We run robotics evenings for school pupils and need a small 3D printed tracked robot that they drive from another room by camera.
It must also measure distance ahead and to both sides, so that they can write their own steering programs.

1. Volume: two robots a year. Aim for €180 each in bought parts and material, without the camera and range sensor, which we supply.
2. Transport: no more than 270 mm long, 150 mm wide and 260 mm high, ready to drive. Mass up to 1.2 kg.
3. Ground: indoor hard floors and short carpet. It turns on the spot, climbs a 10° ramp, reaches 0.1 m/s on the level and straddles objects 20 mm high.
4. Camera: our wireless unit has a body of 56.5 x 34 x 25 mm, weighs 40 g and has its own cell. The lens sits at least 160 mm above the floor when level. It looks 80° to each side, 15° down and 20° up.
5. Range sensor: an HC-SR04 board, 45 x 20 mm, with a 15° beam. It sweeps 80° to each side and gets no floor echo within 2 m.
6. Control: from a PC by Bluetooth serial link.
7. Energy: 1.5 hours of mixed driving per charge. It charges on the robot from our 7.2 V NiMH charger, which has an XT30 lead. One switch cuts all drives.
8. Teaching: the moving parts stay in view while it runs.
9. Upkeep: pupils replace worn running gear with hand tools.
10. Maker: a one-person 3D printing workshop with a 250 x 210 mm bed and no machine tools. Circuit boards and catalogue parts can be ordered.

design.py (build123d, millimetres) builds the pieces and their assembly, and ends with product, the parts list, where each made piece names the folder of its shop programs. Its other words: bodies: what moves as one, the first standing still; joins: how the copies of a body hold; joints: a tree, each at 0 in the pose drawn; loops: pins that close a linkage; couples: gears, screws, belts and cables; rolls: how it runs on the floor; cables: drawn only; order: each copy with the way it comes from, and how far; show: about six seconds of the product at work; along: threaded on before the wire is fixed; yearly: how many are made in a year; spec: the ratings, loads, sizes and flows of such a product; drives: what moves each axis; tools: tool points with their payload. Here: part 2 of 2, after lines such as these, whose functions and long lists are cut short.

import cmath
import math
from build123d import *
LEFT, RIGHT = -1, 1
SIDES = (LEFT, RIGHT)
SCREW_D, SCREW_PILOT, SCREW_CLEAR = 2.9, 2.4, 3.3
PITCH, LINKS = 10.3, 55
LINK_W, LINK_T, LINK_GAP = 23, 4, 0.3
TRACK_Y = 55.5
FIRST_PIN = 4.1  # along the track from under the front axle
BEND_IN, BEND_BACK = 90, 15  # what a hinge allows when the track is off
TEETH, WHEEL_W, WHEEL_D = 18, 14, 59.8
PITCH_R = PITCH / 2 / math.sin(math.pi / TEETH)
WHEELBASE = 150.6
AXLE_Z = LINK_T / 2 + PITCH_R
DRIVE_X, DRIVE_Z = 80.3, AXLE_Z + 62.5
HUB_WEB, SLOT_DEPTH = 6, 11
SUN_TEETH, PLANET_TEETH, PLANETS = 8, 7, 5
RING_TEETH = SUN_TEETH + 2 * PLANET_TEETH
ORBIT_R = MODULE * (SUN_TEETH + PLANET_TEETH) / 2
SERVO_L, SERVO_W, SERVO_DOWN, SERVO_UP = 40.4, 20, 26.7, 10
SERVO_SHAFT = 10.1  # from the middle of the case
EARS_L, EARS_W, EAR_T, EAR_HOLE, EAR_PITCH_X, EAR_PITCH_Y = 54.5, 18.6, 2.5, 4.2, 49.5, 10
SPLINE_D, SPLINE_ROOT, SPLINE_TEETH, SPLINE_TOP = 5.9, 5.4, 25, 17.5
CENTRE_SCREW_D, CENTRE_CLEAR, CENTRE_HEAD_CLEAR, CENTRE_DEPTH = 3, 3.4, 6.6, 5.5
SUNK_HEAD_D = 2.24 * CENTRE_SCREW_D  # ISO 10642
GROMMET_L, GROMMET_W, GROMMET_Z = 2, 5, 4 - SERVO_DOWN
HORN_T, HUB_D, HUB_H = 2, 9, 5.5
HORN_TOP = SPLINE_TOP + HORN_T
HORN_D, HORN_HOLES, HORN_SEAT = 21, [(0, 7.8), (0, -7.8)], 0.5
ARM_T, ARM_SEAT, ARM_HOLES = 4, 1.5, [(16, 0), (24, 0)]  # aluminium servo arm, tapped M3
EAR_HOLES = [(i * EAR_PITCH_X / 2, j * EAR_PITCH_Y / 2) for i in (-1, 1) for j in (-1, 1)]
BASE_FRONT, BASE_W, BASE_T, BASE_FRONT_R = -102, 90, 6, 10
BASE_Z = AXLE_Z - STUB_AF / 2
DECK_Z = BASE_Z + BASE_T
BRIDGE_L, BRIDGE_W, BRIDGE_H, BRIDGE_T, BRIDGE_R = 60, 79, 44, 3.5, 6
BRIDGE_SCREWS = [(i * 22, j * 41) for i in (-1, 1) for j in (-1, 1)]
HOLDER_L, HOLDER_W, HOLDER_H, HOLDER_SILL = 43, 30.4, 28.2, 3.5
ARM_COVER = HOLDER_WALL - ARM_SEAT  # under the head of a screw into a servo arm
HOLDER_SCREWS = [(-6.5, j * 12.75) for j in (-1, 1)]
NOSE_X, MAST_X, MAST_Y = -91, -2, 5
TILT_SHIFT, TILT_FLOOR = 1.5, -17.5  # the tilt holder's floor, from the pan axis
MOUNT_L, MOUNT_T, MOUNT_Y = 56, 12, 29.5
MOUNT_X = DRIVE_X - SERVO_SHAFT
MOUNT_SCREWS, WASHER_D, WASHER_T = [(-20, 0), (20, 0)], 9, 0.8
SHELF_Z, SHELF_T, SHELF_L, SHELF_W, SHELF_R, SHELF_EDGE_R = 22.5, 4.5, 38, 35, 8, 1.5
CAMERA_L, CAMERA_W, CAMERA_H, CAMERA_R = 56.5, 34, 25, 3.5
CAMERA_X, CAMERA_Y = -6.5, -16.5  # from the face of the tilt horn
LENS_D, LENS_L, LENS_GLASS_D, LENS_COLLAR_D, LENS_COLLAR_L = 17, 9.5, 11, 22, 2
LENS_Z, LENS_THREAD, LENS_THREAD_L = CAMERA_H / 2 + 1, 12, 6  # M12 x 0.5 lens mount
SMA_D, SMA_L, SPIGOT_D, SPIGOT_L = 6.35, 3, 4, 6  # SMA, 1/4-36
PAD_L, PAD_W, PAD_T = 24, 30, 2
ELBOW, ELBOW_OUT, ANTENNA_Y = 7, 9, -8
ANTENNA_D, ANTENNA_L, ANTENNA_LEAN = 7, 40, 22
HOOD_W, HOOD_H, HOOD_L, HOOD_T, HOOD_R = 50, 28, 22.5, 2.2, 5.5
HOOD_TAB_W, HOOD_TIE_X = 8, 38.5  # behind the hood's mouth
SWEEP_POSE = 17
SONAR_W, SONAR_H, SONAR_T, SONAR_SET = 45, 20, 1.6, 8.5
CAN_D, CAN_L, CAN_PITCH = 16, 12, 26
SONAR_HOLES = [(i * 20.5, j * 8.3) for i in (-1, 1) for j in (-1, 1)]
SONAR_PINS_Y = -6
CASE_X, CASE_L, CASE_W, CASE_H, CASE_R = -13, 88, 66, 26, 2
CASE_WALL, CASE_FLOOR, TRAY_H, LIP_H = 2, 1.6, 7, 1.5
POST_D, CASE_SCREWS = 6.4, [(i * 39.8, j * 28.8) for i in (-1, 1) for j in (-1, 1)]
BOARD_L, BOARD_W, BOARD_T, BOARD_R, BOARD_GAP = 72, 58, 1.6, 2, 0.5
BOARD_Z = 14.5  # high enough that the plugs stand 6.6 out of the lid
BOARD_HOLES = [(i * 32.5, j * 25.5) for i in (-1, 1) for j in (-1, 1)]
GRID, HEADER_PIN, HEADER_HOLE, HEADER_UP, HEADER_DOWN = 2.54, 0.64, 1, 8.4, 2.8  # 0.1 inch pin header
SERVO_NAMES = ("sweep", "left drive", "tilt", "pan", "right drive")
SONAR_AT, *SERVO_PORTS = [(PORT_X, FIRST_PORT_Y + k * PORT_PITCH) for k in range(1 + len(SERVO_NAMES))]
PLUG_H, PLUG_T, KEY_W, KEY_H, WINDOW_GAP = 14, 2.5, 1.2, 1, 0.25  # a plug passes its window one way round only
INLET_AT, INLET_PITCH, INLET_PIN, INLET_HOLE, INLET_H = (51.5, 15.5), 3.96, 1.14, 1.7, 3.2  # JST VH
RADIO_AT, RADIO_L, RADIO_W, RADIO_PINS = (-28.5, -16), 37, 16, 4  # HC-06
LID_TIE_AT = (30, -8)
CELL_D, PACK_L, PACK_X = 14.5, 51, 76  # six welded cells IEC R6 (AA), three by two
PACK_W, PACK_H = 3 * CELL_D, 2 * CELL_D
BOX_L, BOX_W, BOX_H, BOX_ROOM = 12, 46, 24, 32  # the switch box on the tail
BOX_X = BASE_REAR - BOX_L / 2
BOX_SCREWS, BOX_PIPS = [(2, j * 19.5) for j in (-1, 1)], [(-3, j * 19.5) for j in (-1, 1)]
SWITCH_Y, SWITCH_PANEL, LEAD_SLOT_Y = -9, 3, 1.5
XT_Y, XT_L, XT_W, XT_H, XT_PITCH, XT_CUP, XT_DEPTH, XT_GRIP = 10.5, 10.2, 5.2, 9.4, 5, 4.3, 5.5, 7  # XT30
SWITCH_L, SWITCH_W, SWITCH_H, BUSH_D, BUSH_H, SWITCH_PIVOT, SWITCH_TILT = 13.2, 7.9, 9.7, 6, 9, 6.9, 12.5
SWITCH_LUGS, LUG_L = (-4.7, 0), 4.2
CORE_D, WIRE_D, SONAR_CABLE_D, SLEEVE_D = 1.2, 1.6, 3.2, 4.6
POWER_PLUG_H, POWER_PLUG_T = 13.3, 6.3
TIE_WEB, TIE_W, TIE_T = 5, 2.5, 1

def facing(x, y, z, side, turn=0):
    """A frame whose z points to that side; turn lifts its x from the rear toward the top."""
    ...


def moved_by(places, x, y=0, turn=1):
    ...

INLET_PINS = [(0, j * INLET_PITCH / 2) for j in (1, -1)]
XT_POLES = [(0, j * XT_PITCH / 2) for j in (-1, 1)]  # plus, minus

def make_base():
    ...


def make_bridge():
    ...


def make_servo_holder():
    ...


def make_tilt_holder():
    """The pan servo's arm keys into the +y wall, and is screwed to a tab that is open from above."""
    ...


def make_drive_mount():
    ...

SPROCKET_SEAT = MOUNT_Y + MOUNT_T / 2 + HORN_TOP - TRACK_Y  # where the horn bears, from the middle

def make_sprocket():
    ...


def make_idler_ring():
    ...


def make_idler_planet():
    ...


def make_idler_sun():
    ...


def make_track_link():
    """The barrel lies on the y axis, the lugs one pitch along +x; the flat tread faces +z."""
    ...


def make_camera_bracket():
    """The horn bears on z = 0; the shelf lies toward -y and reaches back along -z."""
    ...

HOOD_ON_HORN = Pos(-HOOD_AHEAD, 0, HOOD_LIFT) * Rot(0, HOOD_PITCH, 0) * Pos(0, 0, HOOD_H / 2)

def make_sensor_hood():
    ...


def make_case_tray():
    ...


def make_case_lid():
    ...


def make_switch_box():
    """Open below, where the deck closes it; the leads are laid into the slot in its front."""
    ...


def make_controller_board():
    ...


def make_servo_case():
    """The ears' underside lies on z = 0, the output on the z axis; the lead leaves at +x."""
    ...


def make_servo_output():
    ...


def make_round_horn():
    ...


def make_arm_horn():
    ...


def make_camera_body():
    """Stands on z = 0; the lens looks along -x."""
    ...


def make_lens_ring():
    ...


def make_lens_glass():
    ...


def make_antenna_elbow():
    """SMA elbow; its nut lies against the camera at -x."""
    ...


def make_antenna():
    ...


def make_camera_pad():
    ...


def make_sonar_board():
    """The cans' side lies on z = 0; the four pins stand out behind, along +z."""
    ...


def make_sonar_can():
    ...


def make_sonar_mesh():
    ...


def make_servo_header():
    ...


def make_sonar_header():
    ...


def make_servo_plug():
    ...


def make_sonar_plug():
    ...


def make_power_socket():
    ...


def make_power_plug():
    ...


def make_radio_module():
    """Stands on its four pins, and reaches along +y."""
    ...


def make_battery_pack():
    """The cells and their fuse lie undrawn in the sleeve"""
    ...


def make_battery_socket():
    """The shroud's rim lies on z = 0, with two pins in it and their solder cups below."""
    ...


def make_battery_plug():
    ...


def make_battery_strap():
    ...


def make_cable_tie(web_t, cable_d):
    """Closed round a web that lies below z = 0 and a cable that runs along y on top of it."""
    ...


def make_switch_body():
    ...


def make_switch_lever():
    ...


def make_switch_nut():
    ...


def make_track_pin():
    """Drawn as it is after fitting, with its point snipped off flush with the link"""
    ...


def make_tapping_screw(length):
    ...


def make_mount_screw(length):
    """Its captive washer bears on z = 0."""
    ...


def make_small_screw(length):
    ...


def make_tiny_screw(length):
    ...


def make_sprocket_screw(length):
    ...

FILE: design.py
def socket_screw(length, head, key):
    """An M3 screw whose head has that half section, from the shank to the top."""
    r, top = CENTRE_SCREW_D / 2, head[-1][1]
    with BuildPart() as screw:
        with BuildSketch(Plane.XZ):
            Polygon((0, top), (0, -length), (r - 0.35, -length), (r, 0.35 - length), *head, align=None)
        revolve(axis=Axis.Z)
        with BuildSketch(Plane.XY.offset(top)):
            RegularPolygon(key / 2, 6, major_radius=False)
        extrude(amount=-1.3, mode=Mode.SUBTRACT)
    return screw.part


def make_centre_screw(length):
    return socket_screw(length, [(CENTRE_SCREW_D / 2, 0), (2.75, 0), (2.75, 2.7), (2.5, 3)], 2.5)


def make_countersunk_screw(length):
    return socket_screw(length, [(CENTRE_SCREW_D / 2, (CENTRE_SCREW_D - SUNK_HEAD_D) / 2), (SUNK_HEAD_D / 2, 0)], 2)


# ---------------------------------------------------------------- where things lie

# The three wheels of a track in order round the loop, as x + iz
WHEELS = [complex(-WHEELBASE / 2, AXLE_Z), complex(WHEELBASE / 2, AXLE_Z), complex(DRIVE_X, DRIVE_Z)]


def on_track(s, sag):
    """The point s along the pins' path from under the front axle; the upper run hangs by sag."""
    runs = [WHEELS[(k + 1) % 3] - WHEELS[k] for k in range(3)]
    s %= sum(map(abs, runs)) + 2 * math.pi * PITCH_R
    for k, run in enumerate(runs):
        outward = -1j * run / abs(run)
        if s < abs(run):
            t = s / abs(run)
            return WHEELS[k] + t * run + outward * (PITCH_R - (k == 2) * sag * math.sin(math.pi * t) ** 2)
        s -= abs(run)
        wrap = cmath.phase(runs[(k + 1) % 3] / run) * PITCH_R
        if s <= wrap:
            return WHEELS[(k + 1) % 3] + outward * cmath.rect(PITCH_R, s / PITCH_R)
        s -= wrap


def stepped(s, sag):
    pins = [on_track(s, sag)]
    for _ in range(LINKS):
        s += PITCH
        for _ in range(6):
            s += PITCH - abs(on_track(s, sag) - pins[-1])
        pins.append(on_track(s, sag))
    return pins


def closed_track(travel):
    """The pins of the loop after that travel, with as much sag as closes it."""
    taut, slack = 0, 10
    for _ in range(25):
        sag = (taut + slack) / 2
        pins = stepped(FIRST_PIN + travel, sag)
        taut, slack = (sag, slack) if pins[-1].real > pins[0].real else (taut, sag)
    return pins[:-1]


def chord(pins, k):
    """Link k, from its lugs to its barrel."""
    return pins[(k + 1) % LINKS] - pins[k % LINKS]


def bend(pins, k):
    """The angle at pin k between the links that meet there."""
    return math.degrees(cmath.phase(chord(pins, k) / chord(pins, k - 1)))


PINS = closed_track(0)
HEADS_OUT = [k % 4 in (1, 2) for k in range(LINKS)]  # the nails go in from each edge in turn, two by two


def seated(wheel, ribs=0):
    """The turn at which a wheel's seats take the barrels, so many ribs further on."""
    pin = min(PINS, key=lambda p: abs(abs(p - wheel) - PITCH_R))
    return math.degrees(cmath.phase(pin - wheel)) % (360 / TEETH) + ribs * 360 / TEETH


def link_place(k, side):
    barrel, lugs = PINS[(k + 1) % LINKS], PINS[k]
    return Pos(barrel.real, side * TRACK_Y, barrel.imag) * Rot(0, -math.degrees(cmath.phase(lugs - barrel)), 0)


def pin_place(k, side):
    edge = side if HEADS_OUT[k] else -side
    return facing(PINS[k].real, side * TRACK_Y + edge * LINK_W / 2, PINS[k].imag, edge)


IDLERS = [(name, wheel, side, seated(wheel, ribs)) for side, hand in zip(SIDES, ("left", "right"))
          for name, wheel, ribs in ((f"front {hand}", WHEELS[0], 3), (f"rear {hand}", WHEELS[1], 2))]
ORBIT_RATIO = RING_TEETH / (RING_TEETH + SUN_TEETH)  # the planets' turns round the sun for one of the ring


def planet_place(wheel, side, ring_turn, k):
    orbit = ring_turn * ORBIT_RATIO + 360 * k / PLANETS
    centre = wheel + cmath.rect(ORBIT_R, math.radians(orbit))
    return facing(centre.real, side * TRACK_Y, centre.imag, side, orbit * (1 + SUN_TEETH / PLANET_TEETH))


FLIP = Rot(180, 0, 0)
ON_HOLDER = Pos(SERVO_SHAFT, 0, HOLDER_H)
ON_SERVO = Pos(0, 0, HORN_TOP)
CASE = Pos(CASE_X, 0, DECK_Z)
BOARD_TOP = CASE * Pos(0, 0, BOARD_Z + BOARD_T)
NOSE_HOLDER = Pos(NOSE_X, 0, DECK_Z) * Rot(0, 0, 180)
PAN_HOLDER = Pos(MAST_X, MAST_Y, DECK_Z + BRIDGE_H)
PAN_SERVO, SWEEP_SERVO = PAN_HOLDER * ON_HOLDER, NOSE_HOLDER * ON_HOLDER
PAN_HORN = PAN_SERVO * ON_SERVO * Rot(0, 0, 90)
TILT_HOLDER = PAN_SERVO * ON_SERVO * facing(TILT_SHIFT, TILT_FLOOR, HOLDER_W / 2 - ARM_SEAT, RIGHT)
TILT_SERVO = TILT_HOLDER * ON_HOLDER
TILT_HORN = TILT_SERVO * ON_SERVO
SWEEP_HORN = SWEEP_SERVO * ON_SERVO * Rot(0, 0, 180 + SWEEP_POSE)
HOOD = SWEEP_HORN * HOOD_ON_HORN
SONAR = HOOD * Plane.YZ.offset(SONAR_SET).location
CAMERA = Pos(TILT_HORN.position) * Pos(CAMERA_X, CAMERA_Y, SHELF_Z + SHELF_T + PAD_T)
LENS = CAMERA * Location((-CAMERA_L / 2 - LENS_COLLAR_L, 0, LENS_Z), (0, -90, 0))
ANTENNA_ELBOW = CAMERA * Location((CAMERA_L / 2 + ELBOW_OUT, ANTENNA_Y, CAMERA_H / 2), (-ANTENNA_LEAN, 0, 0))
DRIVE_SERVOS = [facing(DRIVE_X, side * (MOUNT_Y + MOUNT_T / 2), DRIVE_Z, side) for side in SIDES]
DRIVE_HORNS = [facing(DRIVE_X, side * (TRACK_Y + SPROCKET_SEAT), DRIVE_Z, side, seated(WHEELS[2], 9)) for side in SIDES]
PACK, BOX = Pos(PACK_X, 0, DECK_Z), Pos(BOX_X, 0, DECK_Z)
SWITCH = BOX * Pos(0, SWITCH_Y, BOX_H - SWITCH_PANEL) * Rot(0, 0, 90)
BATTERY_SOCKET = BOX * Pos(0, XT_Y, BOX_H)
PORT_PLUGS = {name: BOARD_TOP * Pos(*port, GRID) for name, port in zip(SERVO_NAMES, SERVO_PORTS)}
SONAR_PORT = BOARD_TOP * Pos(*SONAR_AT, GRID)
SONAR_PLUG = SONAR * Pos(0, SONAR_PINS_Y, SONAR_T + GRID)
HOOD_TIE = HOOD * Pos(HOOD_TIE_X, 0, HOOD_T - HOOD_H / 2) * Rot(0, 0, 90)
LID_TIE = CASE * Pos(*LID_TIE_AT, CASE_H)
POWER_PLUG = BOARD_TOP * Pos(*INLET_AT, INLET_H)


def on_ears(servo):
    return [servo * Pos(x - SERVO_SHAFT, y, EAR_T) for x, y in EAR_HOLES]


def from_below(places):
    return [Pos(x, y, BASE_Z) * FLIP for x, y in places]


if __name__ == "__main__":
    mount, holder, sprocket = make_drive_mount(), make_servo_holder(), make_sprocket()
    ring, planet, sun = make_idler_ring(), make_idler_planet(), make_idler_sun()
    link, pin = make_track_link(), make_track_pin()
    servo, output, round_horn, arm = make_servo_case(), make_servo_output(), make_round_horn(), make_arm_horn()
    servo_header, servo_plug, sonar_plug = make_servo_header(), make_servo_plug(), make_sonar_plug()
    can, mesh = make_sonar_can(), make_sonar_mesh()
    short_screw, screw, long_screw = make_tapping_screw(9.5), make_tapping_screw(13), make_tapping_screw(19)
    small_screw, holder_screw, mount_screw, arm_screw = make_small_screw(6.5), make_small_screw(13), make_mount_screw(19), make_countersunk_screw(8)
    sonar_screw, centre_screw, sprocket_screw = make_tiny_screw(6), make_centre_screw(6), make_sprocket_screw(12)
    assembly = Compound(children=[
        Pos(0, 0, BASE_Z) * make_base(),  # Base-1
        Pos(0, 0, DECK_Z) * make_bridge(),  # Bridge-1
        *[Pos(MOUNT_X, side * MOUNT_Y, DECK_Z) * mount for side in SIDES],  # Drive mount
        *[place * holder for place in (PAN_HOLDER, NOSE_HOLDER)],  # Servo holder
        TILT_HOLDER * make_tilt_holder(),  # Tilt holder-1
        TILT_HORN * make_camera_bracket(),  # Camera bracket-1
        HOOD * make_sensor_hood(),  # Sensor hood-1
        CASE * make_case_tray(),  # Case tray-1
        CASE * Pos(0, 0, TRAY_H) * make_case_lid(),  # Case lid-1
        BOX * make_switch_box(),  # Switch box-1
        *[place * Pos(0, 0, -SPROCKET_SEAT) * sprocket for place in DRIVE_HORNS],  # Sprocket
        *[facing(w.real, side * TRACK_Y, w.imag, side, turn) * ring for _, w, side, turn in IDLERS],  # Idler ring
        *[facing(w.real, side * TRACK_Y, w.imag, side) * sun for _, w, side, turn in IDLERS],  # Idler sun
        *[planet_place(w, side, turn, k) * planet for _, w, side, turn in IDLERS for k in range(PLANETS)],  # Idler planet
        *[link_place(k, side) * link for side in SIDES for k in range(LINKS)],  # Track link
        *[pin_place(k, side) * pin for side in SIDES for k in range(LINKS)],  # Track pin
        *[place * servo for place in DRIVE_SERVOS],  # Drive servo
        *[place * Pos(0, 0, -HORN_TOP) * output for place in DRIVE_HORNS],  # Drive servo output
        *[place * round_horn for place in DRIVE_HORNS],  # Drive horn
        *[place * servo for place in (PAN_SERVO, TILT_SERVO, SWEEP_SERVO)],  # Servo
        *[place * Pos(0, 0, -HORN_TOP) * output for place in (PAN_HORN, TILT_HORN, SWEEP_HORN)],  # Servo output
        PAN_HORN * arm,  # Pan horn-1
        TILT_HORN * round_horn,  # Tilt horn-1
        SWEEP_HORN * arm,  # Sweep horn-1
        CAMERA * Pos(-CAMERA_X, 0, -PAD_T) * make_camera_pad(),  # Camera pad-1
        CAMERA * make_camera_body(),  # Camera-1
        LENS * make_lens_ring(),  # Lens ring-1
        LENS * Pos(0, 0, LENS_L - 4) * make_lens_glass(),  # Lens-1
        ANTENNA_ELBOW * make_antenna_elbow(),  # Antenna elbow-1
        ANTENNA_ELBOW * Pos(0, 0, ELBOW / 2) * make_antenna(),  # Antenna-1
        SONAR * make_sonar_board(),  # Sonar board-1
        *[SONAR * Pos(i * CAN_PITCH / 2, 0, 0) * FLIP * can for i in (-1, 1)],  # Sonar can
        *[SONAR * Pos(i * CAN_PITCH / 2, 0, 1.5 - CAN_L) * FLIP * mesh for i in (-1, 1)],  # Sonar mesh
        SONAR_PLUG * sonar_plug,  # Sonar plug-1
        CASE * Pos(0, 0, BOARD_Z) * make_controller_board(),  # Controller board-1
        *[BOARD_TOP * Pos(*port) * servo_header for port in SERVO_PORTS],  # Servo header
        BOARD_TOP * Pos(*SONAR_AT) * make_sonar_header(),  # Sonar header-1
        BOARD_TOP * Pos(*INLET_AT) * make_power_socket(),  # Power socket-1
        BOARD_TOP * Pos(*RADIO_AT) * make_radio_module(),  # Radio module-1
        *[place * servo_plug for place in PORT_PLUGS.values()],  # Servo plug
        SONAR_PORT * sonar_plug,  # Port plug-1
        POWER_PLUG * make_power_plug(),  # Power plug-1
        PACK * make_battery_pack(),  # Battery pack-1
        PACK * Pos(0, 0, (PACK_H - BASE_T) / 2) * make_battery_strap(),  # Battery strap-1
        BATTERY_SOCKET * make_battery_socket(),  # Battery socket-1
        BATTERY_SOCKET * make_battery_plug(),  # Battery plug-1
        LID_TIE * make_cable_tie(CASE_FLOOR, SONAR_CABLE_D),  # Cable tie-1
        HOOD_TIE * make_cable_tie(HOOD_T, SLEEVE_D),  # Hood tie-1
        SWITCH * make_switch_body(),  # Power switch-1
        SWITCH * Pos(0, 0, SWITCH_PIVOT) * Rot(0, -SWITCH_TILT, 0) * make_switch_lever(),  # Switch lever-1
        SWITCH * Pos(0, 0, SWITCH_PANEL) * make_switch_nut(),  # Switch nut-1
        *[place * screw for place in from_below(BRIDGE_SCREWS)],  # Frame screw
        *[place * screw for drive in DRIVE_SERVOS for place in on_ears(drive)],  # Frame screw
        *[place * holder_screw for place in from_below(moved_by(HOLDER_SCREWS, NOSE_X, turn=-1))],  # Holder screw
        *[PAN_HOLDER * Pos(x, y, -BRIDGE_T) * FLIP * holder_screw for x, y in HOLDER_SCREWS],  # Holder screw
        *[place * holder_screw for place in from_below(moved_by(BOX_SCREWS, BOX_X))],  # Holder screw
        *[place * long_screw for place in from_below(moved_by(CASE_SCREWS, CASE_X))],  # Long screw
        *[place * mount_screw for side in SIDES for place in from_below(moved_by(MOUNT_SCREWS, MOUNT_X, side * MOUNT_Y))],  # Mount screw
        *[place * short_screw for place in on_ears(PAN_SERVO) + on_ears(TILT_SERVO)],  # Ear screw
        *[place * short_screw for place in on_ears(SWEEP_SERVO)],  # Black ear screw
        *[place * Pos(x, y, -HORN_T) * FLIP * small_screw for place in (*DRIVE_HORNS, TILT_HORN) for x, y in HORN_HOLES],  # Horn screw
        *[SONAR * Pos(x, y, SONAR_T) * sonar_screw for x, y in SONAR_HOLES[::3]],  # Sonar screw
        *[BOARD_TOP * Pos(x, y) * small_screw for x, y in BOARD_HOLES],  # Board screw
        *[PAN_HORN * Pos(x, y, ARM_COVER) * arm_screw for x, y in ARM_HOLES],  # Countersunk screw
        SWEEP_HORN * Pos(*ARM_HOLES[-1], ARM_COVER) * arm_screw,  # Countersunk screw-3
        *[place * centre_screw for place in (TILT_HORN, SWEEP_HORN, PAN_HORN)],  # Centre screw
        *[place * Pos(0, 0, HUB_WEB) * sprocket_screw for place in DRIVE_HORNS],  # Sprocket screw
    ])


def printed(folder, colour):
    return {"folder": folder, "material": "PLA", "finish": f"{colour} plastic"}


def unit(name, material, finish, grams, **more):
    return {"bought": name, "material": material, "finish": finish, "grams": grams, **more}


YELLOW, ORANGE, RED, BLUE = "#f4c61e", "#f57c14", "#f23a14", "#1b3470"
DRIVE_SERVO = "hobby servo, standard size, continuous rotation, 6 V 1 A, 0.4 N m, 52 rpm"
POSITION_SERVO = "hobby servo, standard size, 180 deg by potentiometer, 6 V 1 A, 0.4 N m"
CAMERA_UNIT = "wireless camera 2.4 GHz with its own protected 3.7 V 0.5 Ah cell"
SONAR_UNIT = "ultrasonic range sensor HC-SR04, 5 V 15 mA"
SERVO_ARM = "servo arm 25T, tapped M3 at 16 and 24, 6061-T6, black anodised"
SWITCH_UNIT = "toggle switch M6, on-off, SPST, 6 A 30 V DC"
ABOVE, BELOW, BEHIND = [0, 0, 1], [0, 0, -1], [1, 0, 0]


def thread(male, d, pitch, start, direction, length):
    return {"male": male, "d": d, "pitch": pitch, "from": start, "to": [a + length * b for a, b in zip(start, direction)]}


CENTRE_THREAD = [thread(False, CENTRE_SCREW_D, 0.5, [0, 0, SPLINE_TOP], BELOW, CENTRE_DEPTH)]
ARM_THREADS = [thread(False, CENTRE_SCREW_D, 0.5, [x, y, 0], BELOW, ARM_T) for x, y in ARM_HOLES]
SMA_PITCH = 25.4 / 36
CAMERA_THREADS = [thread(False, LENS_THREAD, 0.5, [-CAMERA_L / 2 - LENS_COLLAR_L, 0, LENS_Z], BEHIND, LENS_THREAD_L + 1),
                  thread(True, SMA_D, SMA_PITCH, [CAMERA_L / 2, ANTENNA_Y, CAMERA_H / 2], BEHIND, SMA_L)]


def copies(name, first, last=None):
    return [f"{name}-{k}" for k in range(first, (last or first) + 1)]


def point(place, *local):
    return [round(v, 3) for v in (place * Pos(*local or (0, 0, 0))).position]


def way(place, *local):
    return [round(b - a, 4) for a, b in zip(place.position, (place * Pos(*local)).position)]


def put(names, source=ABOVE, travel=30):
    return {"put": names.split(", ") if isinstance(names, str) else names, "from": source, "travel": travel}


def group(name, *steps):
    return {"group": name, "steps": list(steps)}


def hinge(name, on, moves, at, axis, **more):
    return {"name": name, "type": "hinge", "on": on, "moves": moves, "at": at, "axis": axis, **more}


def drive(joint, case, output):
    """A standard servo's stall torque, and a third of it for steady running."""
    return {"joint": joint, "by": [case, output], "rated": 0.13, "peak": 0.4, "speed": 315, "brake": False}


CAMERA_PARTS = ["Camera-1", "Lens ring-1", "Lens-1", "Antenna elbow-1", "Antenna-1"]
SONAR_PARTS = ["Sonar board-1", *copies("Sonar can", 1, 2), *copies("Sonar mesh", 1, 2)]
bodies = {
    "frame": ["Base-1"],
    "tilt holder": ["Servo output-1", "Pan horn-1", "Centre screw-3", "Tilt holder-1", "Servo-2", *copies("Countersunk screw", 1, 2), *copies("Ear screw", 5, 8)],
    "camera": ["Servo output-2", "Tilt horn-1", "Centre screw-1", "Camera bracket-1", "Camera pad-1", *CAMERA_PARTS, *copies("Horn screw", 5, 6)],
    "sensor head": ["Servo output-3", "Sweep horn-1", "Centre screw-2", "Sensor hood-1", "Countersunk screw-3", "Sonar plug-1", "Hood tie-1", *SONAR_PARTS, *copies("Sonar screw", 1, 2)],
    "switch lever": ["Switch lever-1"],
}
joints = [
    hinge("pan", "frame", "tilt holder", point(PAN_HORN), [0, 0, 1], range=[-90, 90]),
    hinge("tilt", "tilt holder", "camera", point(TILT_HORN), [0, 1, 0], range=[-18, 26]),
    hinge("sweep", "frame", "sensor head", point(SWEEP_HORN), [0, 0, 1], range=[-90 - SWEEP_POSE, 90 - SWEEP_POSE]),
    hinge("power", "frame", "switch lever", point(SWITCH, 0, 0, SWITCH_PIVOT), way(SWITCH, 0, 1, 0), range=[0, 2 * SWITCH_TILT], holds_by=["Switch lever-1", "Power switch-1"]),
]
drives = [drive(name, f"Servo-{n}", f"Servo output-{n}") for n, name in enumerate(("pan", "tilt", "sweep"), 1)]
couples, chain, loops, track_steps, joins = [], [], [], [], []
FORWARD = [0, -1, 0]  # wheels turn about this to drive ahead
LINK_STEPS, RUN_STEPS, RUN_SECONDS = 4, 44, 1.3
PHASES = [closed_track(k * PITCH / LINK_STEPS) for k in range(LINK_STEPS)]
TRACK_RATIO = PITCH * TEETH / 360  # mm of track for a degree of sprocket or idler
CLOSING_PIN = 38  # in the upper run, with its head outward


def link_at(spot, side):
    """The link whose barrel lies nearest to that spot of the track."""
    seat = min(range(LINKS), key=lambda k: abs(PINS[(k + 1) % LINKS] - spot))
    return f"Track link-{SIDES.index(side) * LINKS + seat + 1}"


for n, (side, hand) in enumerate(zip(SIDES, ("left", "right")), 1):
    bodies[f"{hand} sprocket"] = [f"{name}-{n}" for name in ("Sprocket", "Drive servo output", "Drive horn", "Sprocket screw")] + copies("Horn screw", 2 * n - 1, 2 * n)
    joints.append(hinge(f"{hand} drive", "frame", f"{hand} sprocket", point(DRIVE_HORNS[n - 1]), FORWARD))
    drives.append(drive(f"{hand} drive", f"Drive servo-{n}", f"Drive servo output-{n}"))
    links, pins = (copies(name, (n - 1) * LINKS + 1, n * LINKS) for name in ("Track link", "Track pin"))
    # A drop of instant glue gel under the head and one on the cut end hold a nail with some 40 N; the track scrubs it with 4 N at most
    joins += [[pin_name, link_name, "glue"] for pin_name, link_name in zip(pins, links)]
    hinge_at = [[p.real, side * TRACK_Y, p.imag] for p in PINS]
    bodies.update({link_name: [link_name, pin_name] for link_name, pin_name in zip(links, pins)})
    chain.append({"name": f"{hand} track", "type": "slide", "on": "frame", "moves": links[0], "at": hinge_at[0], "axis": BEHIND,
                  "range": [0, WHEELBASE - FIRST_PIN - PITCH]})
    chain += [hinge(f"{hand} hinge {k}", links[k - 1], links[k], hinge_at[k], FORWARD, range=[-BEND_BACK - bend(PINS, k), BEND_IN - bend(PINS, k)], limp=True) for k in range(1, LINKS)]
    loops.append({"between": [links[-1], links[0]], "at": hinge_at[0], "axis": FORWARD})
    couples.append({"follows": f"{hand} track", "drive": f"{hand} drive", "ratio": TRACK_RATIO, "between": [link_at(WHEELS[2] + cmath.rect(PITCH_R, math.pi / 4), side), f"Sprocket-{n}"]})
    couples += [{"follows": f"idler {i}", "drive": f"{hand} track", "ratio": 1 / TRACK_RATIO, "between": [f"Idler ring-{i}", link_at(wheel - PITCH_R * 1j, side)]}
                for i, wheel in enumerate(WHEELS[:2], 2 * n - 1)]
    inside, outside = [0, -side, 0], [0, side, 0]
    bearings = [[f"Idler sun-{i}", f"Idler ring-{i}", *copies("Idler planet", (i - 1) * PLANETS + 1, i * PLANETS)] for i in (2 * n - 1, 2 * n)]
    # The wheels go on one by one. The track is nailed up as an open strip, wrapped round them and closed from outside;
    # the mount is then set back to the last ridge that it reaches, and tightened. With the sprocket off, the closed track lifts away.
    track_steps += [
        *[put(bearing, outside) for bearing in bearings],
        group(f"{hand} sprocket", put(f"Sprocket-{n}"), put(f"Drive horn-{n}", inside), put(copies("Horn screw", 2 * n - 1, 2 * n), inside)),
        put(f"@{hand} sprocket", outside),
        put(f"Sprocket screw-{n}", outside),
        group(f"{hand} strip",
              *[put([name], way(link_place(k, side), 0, 0, 1), 10) for k, name in enumerate(links)],
              put([name for name, out in zip(pins, HEADS_OUT) if out and name != pins[CLOSING_PIN]], outside),
              put([name for name, out in zip(pins, HEADS_OUT) if not out], inside)),
        {"put": [f"@{hand} strip"], "in_place": "wound"},
        put([pins[CLOSING_PIN]], outside)]

for n, (name, wheel, side, turn) in enumerate(IDLERS, 1):
    axle = [wheel.real, side * TRACK_Y, wheel.imag]
    bodies[f"{name} ring"] = [f"Idler ring-{n}"]
    joints.append(hinge(f"idler {n}", "frame", f"{name} ring", axle, FORWARD))
    joins.append([f"Idler sun-{n}", "Base-1", "glue"])  # a drop of flexible glue, which lets a worn bearing be pulled off
    first, *others = copies("Idler planet", (n - 1) * PLANETS + 1, n * PLANETS)
    bodies[first] = [first]
    joints.append(hinge(f"orbit {n}", "frame", first, axle, FORWARD))
    couples.append({"follows": f"orbit {n}", "drive": f"idler {n}", "ratio": ORBIT_RATIO, "planet": True, "between": [others[0], f"Idler ring-{n}"]})
    for k, other in enumerate(others, 1):
        bodies[other] = [other]
        joints.append(hinge(f"planet {n}{k}", first, other, point(planet_place(wheel, side, turn, k)), FORWARD))
        couples.append({"follows": f"planet {n}{k}", "drive": f"orbit {n}", "ratio": SUN_TEETH / PLANET_TEETH, "planet": True, "between": [other, f"Idler sun-{n}"]})

SERVO_HEADERS, SERVO_PLUGS = (copies(name, 1, len(SERVO_PORTS)) for name in ("Servo header", "Servo plug"))
SOLDERED = [*SERVO_HEADERS, "Sonar header-1", "Power socket-1", "Radio module-1"]
joins += [[name, "Controller board-1", "solder"] for name in SOLDERED]
# The plugs hold by their spring contacts, and pull off by hand
joins += [[*pair, "press"] for pair in zip(SERVO_PLUGS, SERVO_HEADERS)]
joins += [["Port plug-1", "Sonar header-1", "press"], ["Power plug-1", "Power socket-1", "press"], ["Sonar plug-1", "Sonar board-1", "press"]]
joins += [["Battery plug-1", "Battery socket-1", "press"], ["Battery socket-1", "Switch box-1", "glue"]]
joins += [["Camera pad-1", "Camera bracket-1", "glue"], ["Camera-1", "Camera pad-1", "glue"]]  # hook half and loop half are drawn as one, and part by hand
joins += [["Antenna-1", "Antenna elbow-1", "glue"], ["Cable tie-1", "Case lid-1", "tie"], ["Hood tie-1", "Sensor hood-1", "tie"]]
joins += [["Battery strap-1", name, "tie"] for name in ("Base-1", "Battery pack-1")]  # it closes on itself by hook and loop, and is drawn as a ring

TO_LEFT, TO_RIGHT, HOOD_REAR = [0, LEFT, 0], [0, RIGHT, 0], way(HOOD, 1, 0, 0)
TO_PORTS = [[0, 0, 54], [90, 0, 0]]  # over the drive servos, and down the well behind the bridge
order = [
    put("Base-1"),
    # The boot loader goes in through the board's test pads, on the bench; all later firmware comes by radio
    group("controller", put("Controller board-1"), put(SOLDERED)),
    put("Case tray-1"),
    put("@controller"),
    put(copies("Board screw", 1, 4)),
    # The tie goes through the lid while its underside is open, and is left slack
    group("lid", put("Case lid-1"), {"put": ["Cable tie-1"], "in_place": "tied"}),
    put("@lid"),
    put(copies("Long screw", 1, 4), BELOW),
]
for n, outside in enumerate((TO_LEFT, TO_RIGHT), 1):
    order += [
        put(f"Drive mount-{n}"),
        put(copies("Mount screw", 2 * n - 1, 2 * n), BELOW),
        put(f"Drive servo-{n}, Drive servo output-{n}"),
        put(copies("Frame screw", 4 * n + 1, 4 * n + 4), outside),
    ]
order += [
    put("Servo holder-2"),
    put(copies("Holder screw", 1, 2), BELOW),
    put("Servo-3, Servo output-3", travel=40),
    put(copies("Black ear screw", 1, 4)),
    put("Sweep horn-1"),
    put("Centre screw-2"),
    group("hood", put("Sensor hood-1"), put(SONAR_PARTS, HOOD_REAR, 50), put(copies("Sonar screw", 1, 2), HOOD_REAR)),
    put("@hood"),
    put("Countersunk screw-3"),
    put("Sonar plug-1", HOOD_REAR, 35),  # key downward; once it is tied, the sensor is unplugged at the controller only
    {"put": ["Hood tie-1"], "in_place": "tied"},  # the cable then goes through the lid's tie, which is drawn tight
    group("bracket", put("Camera bracket-1"), put("Tilt horn-1", TO_LEFT, 45), put(copies("Horn screw", 5, 6), TO_LEFT)),
    group("mast",
          put("Bridge-1"), put("Servo holder-1"), put(copies("Holder screw", 3, 4), BELOW),
          put("Servo-1, Servo output-1", travel=40), put(copies("Ear screw", 1, 4)),
          put("Pan horn-1"), put("Centre screw-3"), put("Tilt holder-1"), put(copies("Countersunk screw", 1, 2)),
          put("Servo-2, Servo output-2", TO_RIGHT, 40), put(copies("Ear screw", 5, 8), TO_RIGHT),
          put("@bracket", TO_RIGHT, 45), put("Centre screw-1", TO_RIGHT)),
    put("@mast", travel=50),
    put(copies("Frame screw", 1, 4), BELOW),
    {"put": [*SERVO_PLUGS, "Port plug-1"], "path": TO_PORTS},
    put("Camera pad-1"),
    put(CAMERA_PARTS),
    *track_steps,
    put("Battery pack-1", BEHIND, 70),
    {"put": ["Battery strap-1"], "in_place": "wound"},
    # Socket, switch and the leads to the power plug are soldered in the box on the bench, with no cell near
    group("switch box",
          put("Switch box-1"), put("Battery socket-1"),
          {"put": ["Power switch-1", "Switch lever-1"], "path": [[0, 0, -10], way(SWITCH, 1.2, 0, 0), [0, 0, -35]]},
          {"put": ["Switch nut-1"], "path": [[0, 0, 6.5], way(SWITCH, -1.2, 0, 0), [0, 0, 20]]}),
    put("@switch box"),
    put(copies("Holder screw", 5, 6), BELOW),
    {"put": ["Power plug-1"], "path": TO_PORTS},
    put("Battery plug-1", travel=20),  # last; the pack stays on the robot, and is charged through this plug
]


def driven(step):
    passed, phase = divmod(step, LINK_STEPS)
    pins, move = PHASES[phase], {}
    for hand in ("left", "right"):
        move[f"{hand} drive"] = step / LINK_STEPS * 360 / TEETH
        move.update({f"{hand} hinge {k}": round(bend(pins, k + passed) - bend(PINS, k), 3) for k in range(1, LINKS)})
    return {"move": move, "seconds": RUN_SECONDS / RUN_STEPS, "steady": True}

def cable(d, finish, body, start, leaving, route, end, arriving):
    """A smooth run from a terminal on that body, along a route on the frame, to a terminal on the frame."""
    spots = [Vector(spot) for spot in (start, *route, end)]
    headings = [((b - a).normalized() + (c - b).normalized()).normalized() for a, b, c in zip(spots, spots[1:], spots[2:])]
    through = [[body if k == 0 else "frame", list(spot), list(heading)] for k, (spot, heading) in enumerate(zip(spots, (leaving, *headings, arriving)))]
    return {"d": d, "finish": f"{finish} plastic", "through": through}


def servo_lead(name, body, servo, *route):
    """Ground, supply and signal core, side by side from the servo's grommet to its plug."""
    grommet = point(servo, SERVO_L / 2 - SERVO_SHAFT + GROMMET_L, 0, GROMMET_Z)
    middle = cable(CORE_D, LEAD_RED, body, grommet, way(servo, 1, 0, 0), route, point(PORT_PLUGS[name], 0, 0, PLUG_H), BELOW)
    across, offsets = Vector(way(servo, 0, 1, 0)), []
    for _, _, heading in middle["through"]:
        across = (across - Vector(heading) * across.dot(Vector(heading))).normalized()
        offsets.append(across * CORE_D)
    offsets = [offset * -math.copysign(1, across.X) for offset in offsets[:-1]] + [Vector(-GRID, 0, 0)]
    return [{**middle, "finish": f"{colour} plastic",
             "through": [[on, list(Vector(spot) + offset * row), heading] for (on, spot, heading), offset in zip(middle["through"], offsets)]}
            for row, colour in ((-1, LEAD_BROWN), (0, LEAD_RED), (1, LEAD_ORANGE))]


def in_box(*spots):
    return [point(BOX, *spot) for spot in spots]


LEAD_BROWN, LEAD_RED, LEAD_ORANGE, LEAD_PALE = "#5a2812", "#d02c14", "#ee6a16", "#e0d2b4"
SLEEVE_END, SLEEVE_WAY = point(SWEEP_HORN, 45, -4.5, 2.5), way(SWEEP_HORN, 0.9, -0.15, -0.5)
PLUS_PIN, MINUS_PIN = (point(POWER_PLUG, x, y, POWER_PLUG_H) for x, y in INLET_PINS)
PLUS_CUP, MINUS_CUP = (point(BATTERY_SOCKET, x, y, -XT_H - XT_CUP) for x, y in XT_POLES)
OUTER_LUG, MIDDLE_LUG = (point(SWITCH, x, y, 1 - SWITCH_H - LUG_L) for x, y in zip(SWITCH_LUGS, (1.8, -1.8)))
cables = [
    *servo_lead("sweep", "frame", SWEEP_SERVO, (-121, -1, 46), (-126.5, -10, 57), (-116, -19.5, 58.5), (-93, -19, 55), (-75, -21, 55.5), (-61, -26, 63),
                (-44, -23, 65.5), (-33, -16, 66), (-24, -6, 67), (-10, -7, 67), (-4, -20, 67), (6, -30, 67), (22, -31, 69), (35, -27, 74), (39.5, -18, 75)),
    *servo_lead("pan", "frame", PAN_SERVO, (28, 5, 84.4), (34, 3, 79), (29, -3, 72.5), (5, -11, 72.5), (-20, -14, 71.5), (-30, -17.5, 68.5), (-32.5, -24, 66),
                (-25, -29, 68), (-5, -28, 72.5), (22, -20, 72.5), (33, -12, 73.5), (36, -5, 80), (39.5, 2, 77)),
    *servo_lead("tilt", "tilt holder", TILT_SERVO, (52, -7, 139), (58.5, -7, 129), (57, -5, 113), (52, -3, 101), (48, -3, 86), (52, -5, 75), (61, -5, 70),
                (68, 2, 71), (62, 9, 75), (52, 4, 78), (43, -1.5, 76)),
    *servo_lead("right drive", "frame", DRIVE_SERVOS[1], (99.5, 6, 95), (93, -0.5, 96), (70, 3, 97), (53, 5, 97), (45, 7, 90), (41, 8, 78)),
    *servo_lead("left drive", "frame", DRIVE_SERVOS[0], (99.5, -6, 92), (93, 0, 88), (72, -3, 82), (56, -11, 80), (43, -9, 76)),
    {"d": SLEEVE_D, "finish": "black rubber",
     "through": [["sensor head", point(SONAR_PLUG, 0, 0, PLUG_H), way(SONAR_PLUG, 0, 0, 1)],
                 ["sensor head", point(HOOD_TIE, 0, 0, SLEEVE_D / 2), way(HOOD_TIE, 0, -1, 0)],
                 ["sensor head", point(HOOD_TIE, -1, -2 * TIE_W - 1, SLEEVE_D / 2 - 0.3), way(HOOD_TIE, -0.3, -1, -0.6)], ["sensor head", SLEEVE_END, SLEEVE_WAY]]},
    # Between its two ties the sensor's cable lies free, 180 long, in a double bow under the bridge that pays out to both ends of the sweep
    cable(SONAR_CABLE_D, LEAD_PALE, "sensor head", SLEEVE_END, SLEEVE_WAY,
          [(-29, 15, 69), (-22, 10, 66), (-18, 2, 64), (-13, -3, 63), (-6, -5, 63), (2, -2, 63), (6, 4, 63), (6, 22, 63), (12, 29, 63), (20, 30, 63),
           (28, 24, 63), (29, 10, 63), (18, -5, 63), point(LID_TIE, 0, 0, SONAR_CABLE_D / 2),
           (19, -19, 63), (28, -27, 65), (37, -33, 71), (39, -27, 78)], point(SONAR_PORT, 0, 0, PLUG_H), BELOW),
    # Battery leads
    *[cable(WIRE_D, colour, "frame", point(PACK, 5, XT_Y + y, PACK_H), ABOVE, in_box((-23, XT_Y + y, 38), (-12, XT_Y + y, 42), (-3, XT_Y + y, 39)),
            point(BATTERY_SOCKET, x, y, XT_GRIP), BELOW) for colour, (x, y) in zip(("red", "black"), XT_POLES)],
    cable(WIRE_D, "red", "frame", PLUS_CUP, BELOW, in_box((1.5, 3, 5)), MIDDLE_LUG, TO_LEFT),
    cable(WIRE_D, "red", "frame", OUTER_LUG, TO_RIGHT,
          [*in_box((-2.6, -4, 8), (-2.8, LEAD_SLOT_Y, 14), (-2.8, LEAD_SLOT_Y, 24), (-6, LEAD_SLOT_Y, 30.5), (-16, 3, 32), (-36, 4, 32)), (60, 17, 68), (47, 17.5, 74)], PLUS_PIN, BELOW),
    cable(WIRE_D, "black", "frame", MINUS_CUP, BELOW,
          [*in_box((-0.5, 7, 4), (-1, LEAD_SLOT_Y, 11), (-1, LEAD_SLOT_Y, 24), (-5, LEAD_SLOT_Y, 32), (-16, 1, 33.5), (-36, 2, 33)), (60, 13, 68), (47, 13.5, 74)], MINUS_PIN, BELOW),
]

product = {
    "name": "Tracked robot",
    "yearly": 2,
    "pieces": {
        "Base": printed("base", YELLOW),
        "Bridge": printed("bridge", YELLOW),
        "Drive mount": printed("drive_mount", ORANGE),
        "Servo holder": printed("servo_holder", ORANGE),
        "Tilt holder": printed("tilt_holder", ORANGE),
        "Camera bracket": printed("camera_bracket", YELLOW),
        "Sensor hood": printed("sensor_hood", ORANGE),
        "Case tray": printed("case_tray", BLUE),
        "Case lid": printed("case_lid", BLUE),
        "Switch box": printed("switch_box", ORANGE),
        "Sprocket": printed("sprocket", RED),
        "Idler ring": printed("idler_ring", BLUE),
        "Idler sun": printed("idler_sun", BLUE),
        "Idler planet": printed("idler_planet", BLUE),
        "Track link": printed("track_link", YELLOW),
        "Controller board": {"folder": "controller_board", "material": "FR4", "finish": "blue plastic"},
        "Track pin": unit("nail 1.2 x 25, flat head 2.8, blued steel", "steel", "blackened steel", 0.2),
        # A servo's motor, gears and board lie undrawn in its case, and count in its mass
        "Drive servo": unit(DRIVE_SERVO, "pa6, glass-filled", "black plastic", 40.8),
        "Drive servo output": unit(DRIVE_SERVO, "brass", "brass", 1.2, threads=CENTRE_THREAD),
        "Drive horn": unit(DRIVE_SERVO, "PA6", "black plastic", 1),
        "Servo": unit(POSITION_SERVO, "pa6, glass-filled", "black plastic", 40.8),
        "Servo output": unit(POSITION_SERVO, "brass", "brass", 1.2, threads=CENTRE_THREAD),
        "Tilt horn": unit(POSITION_SERVO, "PA6", "black plastic", 1),
        # The arms' black is anodising
        "Pan horn": unit(SERVO_ARM, "aluminium 6061-T6", "black paint", 2.8, threads=ARM_THREADS),
        "Sweep horn": unit(SERVO_ARM, "aluminium 6061-T6", "black paint", 2.8, threads=ARM_THREADS),
        "Camera pad": unit("self-adhesive hook-and-loop pad 24 x 30", "fabric", "black fabric", 0.6),
        "Camera": unit(CAMERA_UNIT, "ABS", "black plastic", 26, threads=CAMERA_THREADS),
        "Lens ring": unit(CAMERA_UNIT, "aluminium", "chrome", 3, threads=[thread(True, LENS_THREAD, 0.5, [0, 0, 0], BELOW, LENS_THREAD_L)]),
        "Lens": unit(CAMERA_UNIT, "glass", "black glass", 0.5),
        "Antenna elbow": unit(CAMERA_UNIT, "brass", "brass", 3, threads=[thread(False, SMA_D, SMA_PITCH, [-ELBOW_OUT, 0, 0], BEHIND, SMA_L + 0.5)]),
        "Antenna": unit(CAMERA_UNIT, "TPU", "black plastic", 2),
        "Sonar board": unit(SONAR_UNIT, "FR4", "#1c4fa0 plastic", 4.5),
        "Sonar can": unit(SONAR_UNIT, "aluminium", "aluminium", 2),
        "Sonar mesh": unit(SONAR_UNIT, "steel", "black paint", 0.1),
        # Plugs, socket and headers are brass contacts in a nylon body, each drawn as one piece
        "Sonar plug": unit("crimp plug 1 x 4, 2.54 mm, keyed", "PA6", "black plastic", 0.6),
        "Port plug": unit("crimp plug 1 x 4, 2.54 mm, keyed", "PA6", "black plastic", 0.6),
        "Servo plug": unit("servo plug 1 x 3, 2.54 mm, keyed (J type), 3 A", "PA6", "black plastic", 0.5),
        "Power plug": unit("JST VHR-2N plug, 10 A", "PA6", "white plastic", 0.7),
        "Power socket": unit("JST B2P-VH socket, 10 A", "PA6", "white plastic", 0.6),
        "Servo header": unit("pin header 1x3, 2.54 mm pitch, straight, 3 A", "PA6", "black plastic", 0.2),
        "Sonar header": unit("pin header 1x4, 2.54 mm pitch, straight, 3 A", "PA6", "black plastic", 0.25),
        "Battery socket": unit("XT30U-M socket, 15 A", "PA6", "yellow plastic", 0.9),
        "Battery plug": unit("XT30U-F plug, 15 A", "PA6", "yellow plastic", 1),
        "Radio module": unit("Bluetooth serial module HC-06, 5 V 40 mA", "FR4", "#1c4fa0 plastic", 3.5),
        "Battery pack": unit("NiMH battery pack 7.2 V 2 Ah, 6 x AA welded, 51 x 43.5 x 29, with 5 A resetting fuse and leads", "PVC", "black plastic", 165),
        "Battery strap": unit("hook-and-loop strap 12 x 250", "fabric", "black fabric", 2),
        "Cable tie": unit("cable tie 2.5 x 100, nylon, 80 N", "pa66", "black plastic", 0.1, flexible=True),
        "Hood tie": unit("cable tie 2.5 x 100, nylon, 80 N", "pa66", "black plastic", 0.1, flexible=True),
        "Power switch": unit(SWITCH_UNIT, "brass", "nickel", 3.2, threads=[thread(True, BUSH_D, 0.75, [0, 0, 0.5], ABOVE, BUSH_H - 0.5)]),
        "Switch lever": unit(SWITCH_UNIT, "brass", "chrome", 0.9),
        "Switch nut": unit("panel nut M6 x 0.75", "brass", "nickel", 0.4, threads=[thread(False, BUSH_D, 0.75, [0, 0, 0], ABOVE, 2)]),
        "Frame screw": {"bought": "TAPPING 2.9x13"},
        "Long screw": {"bought": "TAPPING 2.9x19"},
        "Mount screw": unit("tapping screw 2.9 x 19 with captive washer 9 x 0.8, ISO 10510", "steel", "zinc steel", 1.4,
                            threads=[thread(True, SCREW_D, -1.1, [0, 0, 0], BELOW, 19 - WASHER_T)]),
        "Ear screw": {"bought": "TAPPING 2.9x9.5"},
        "Black ear screw": {"bought": "TAPPING 2.9x9.5", "finish": "blackened steel"},
        "Holder screw": {"bought": "TAPPING 2.2x13"},
        "Horn screw": {"bought": "TAPPING 2.2x6.5"},
        "Board screw": {"bought": "TAPPING 2.2x6.5"},
        "Sonar screw": {"bought": "TAPPING 1.7x6"},
        # The screws in the servos' brass splines and in their arms each get a drop of thread lock
        "Countersunk screw": {"bought": "ISO10642 M3x8", "finish": "blackened steel"},
        "Centre screw": {"bought": "ISO4762 M3x6", "finish": "blackened steel"},
        "Sprocket screw": {"bought": "ISO7045 M3x12"},
    },
    "bodies": bodies,
    "joins": joins,
    "joints": joints + chain,
    "loops": loops,
    "couples": couples,
    "drives": drives,
    "tools": [{"on": "Camera bracket-1", "at": point(CAMERA, 0, 0, -PAD_T), "payload_kg": 0.04}],
    "rolls": {"along": [-1, 0, 0], "wheels": [[f"idler {n}", f"Idler ring-{n}"] for n in range(1, len(IDLERS) + 1)], "driven_by": "idler 2"},
    # Rails: battery, a welded pack of six AA cells, 7.2 V 5 A, through its own 5 A resetting fuse, the XT30 plug, the toggle switch and the board's fuse,
    #   0.23 ohm in all, which leaves 6.1 V with all five servos stalled; servo rail, 5.9 V 5 A, from the board's step-down converter, which stops
    #   at 0.9 V a cell; logic rail, 5 V 0.2 A, from its low-dropout regulator.
    # Each servo has its driver inside (pan, tilt and sweep a potentiometer too), draws 1 A at stall, and takes supply and pulses through its own
    #   three-core lead, behind a resetting fuse of its own that holds 1.1 A and trips at 2.2 A: sweep on J4, left drive on J5, tilt on J6,
    #   pan on J7, right drive on J8.
    # The range sensor takes 5 V, trigger and echo from J3 through the pale four-core cable.
    # The radio module sits on the board. The camera has its own cell and transmitter. The switch cuts all drives.
    # Leads and cables are drawn in one of the many ways that they may hang; spare lead is folded under the bridge, and drawn for the pan servo only;
    #   the sensor's four cores are drawn as their sheath
    "cables": cables,
    "order": order,
    "show": [
        {"move": {"power": 2 * SWITCH_TILT}, "seconds": 0.2},
        {"move": {"sweep": -SWEEP_POSE, "tilt": -15}, "seconds": 0.5},
        *[driven(step + 1) for step in range(RUN_STEPS)],
        {"move": {"sweep": 60, "pan": 60, "tilt": 0}, "seconds": 1},
        {"move": {"sweep": -95, "pan": -60, "tilt": 24}, "seconds": 1.5},
        {"move": {"sweep": 0, "pan": 0, "tilt": 0}, "seconds": 0.8},
        *[driven(step) for step in reversed(range(RUN_STEPS))],
    ],
    "spec": {"grams": 1000, "size": [236, 135, 223], "volts": 7.2, "watts": 7, "run_hours": 1.5},
}
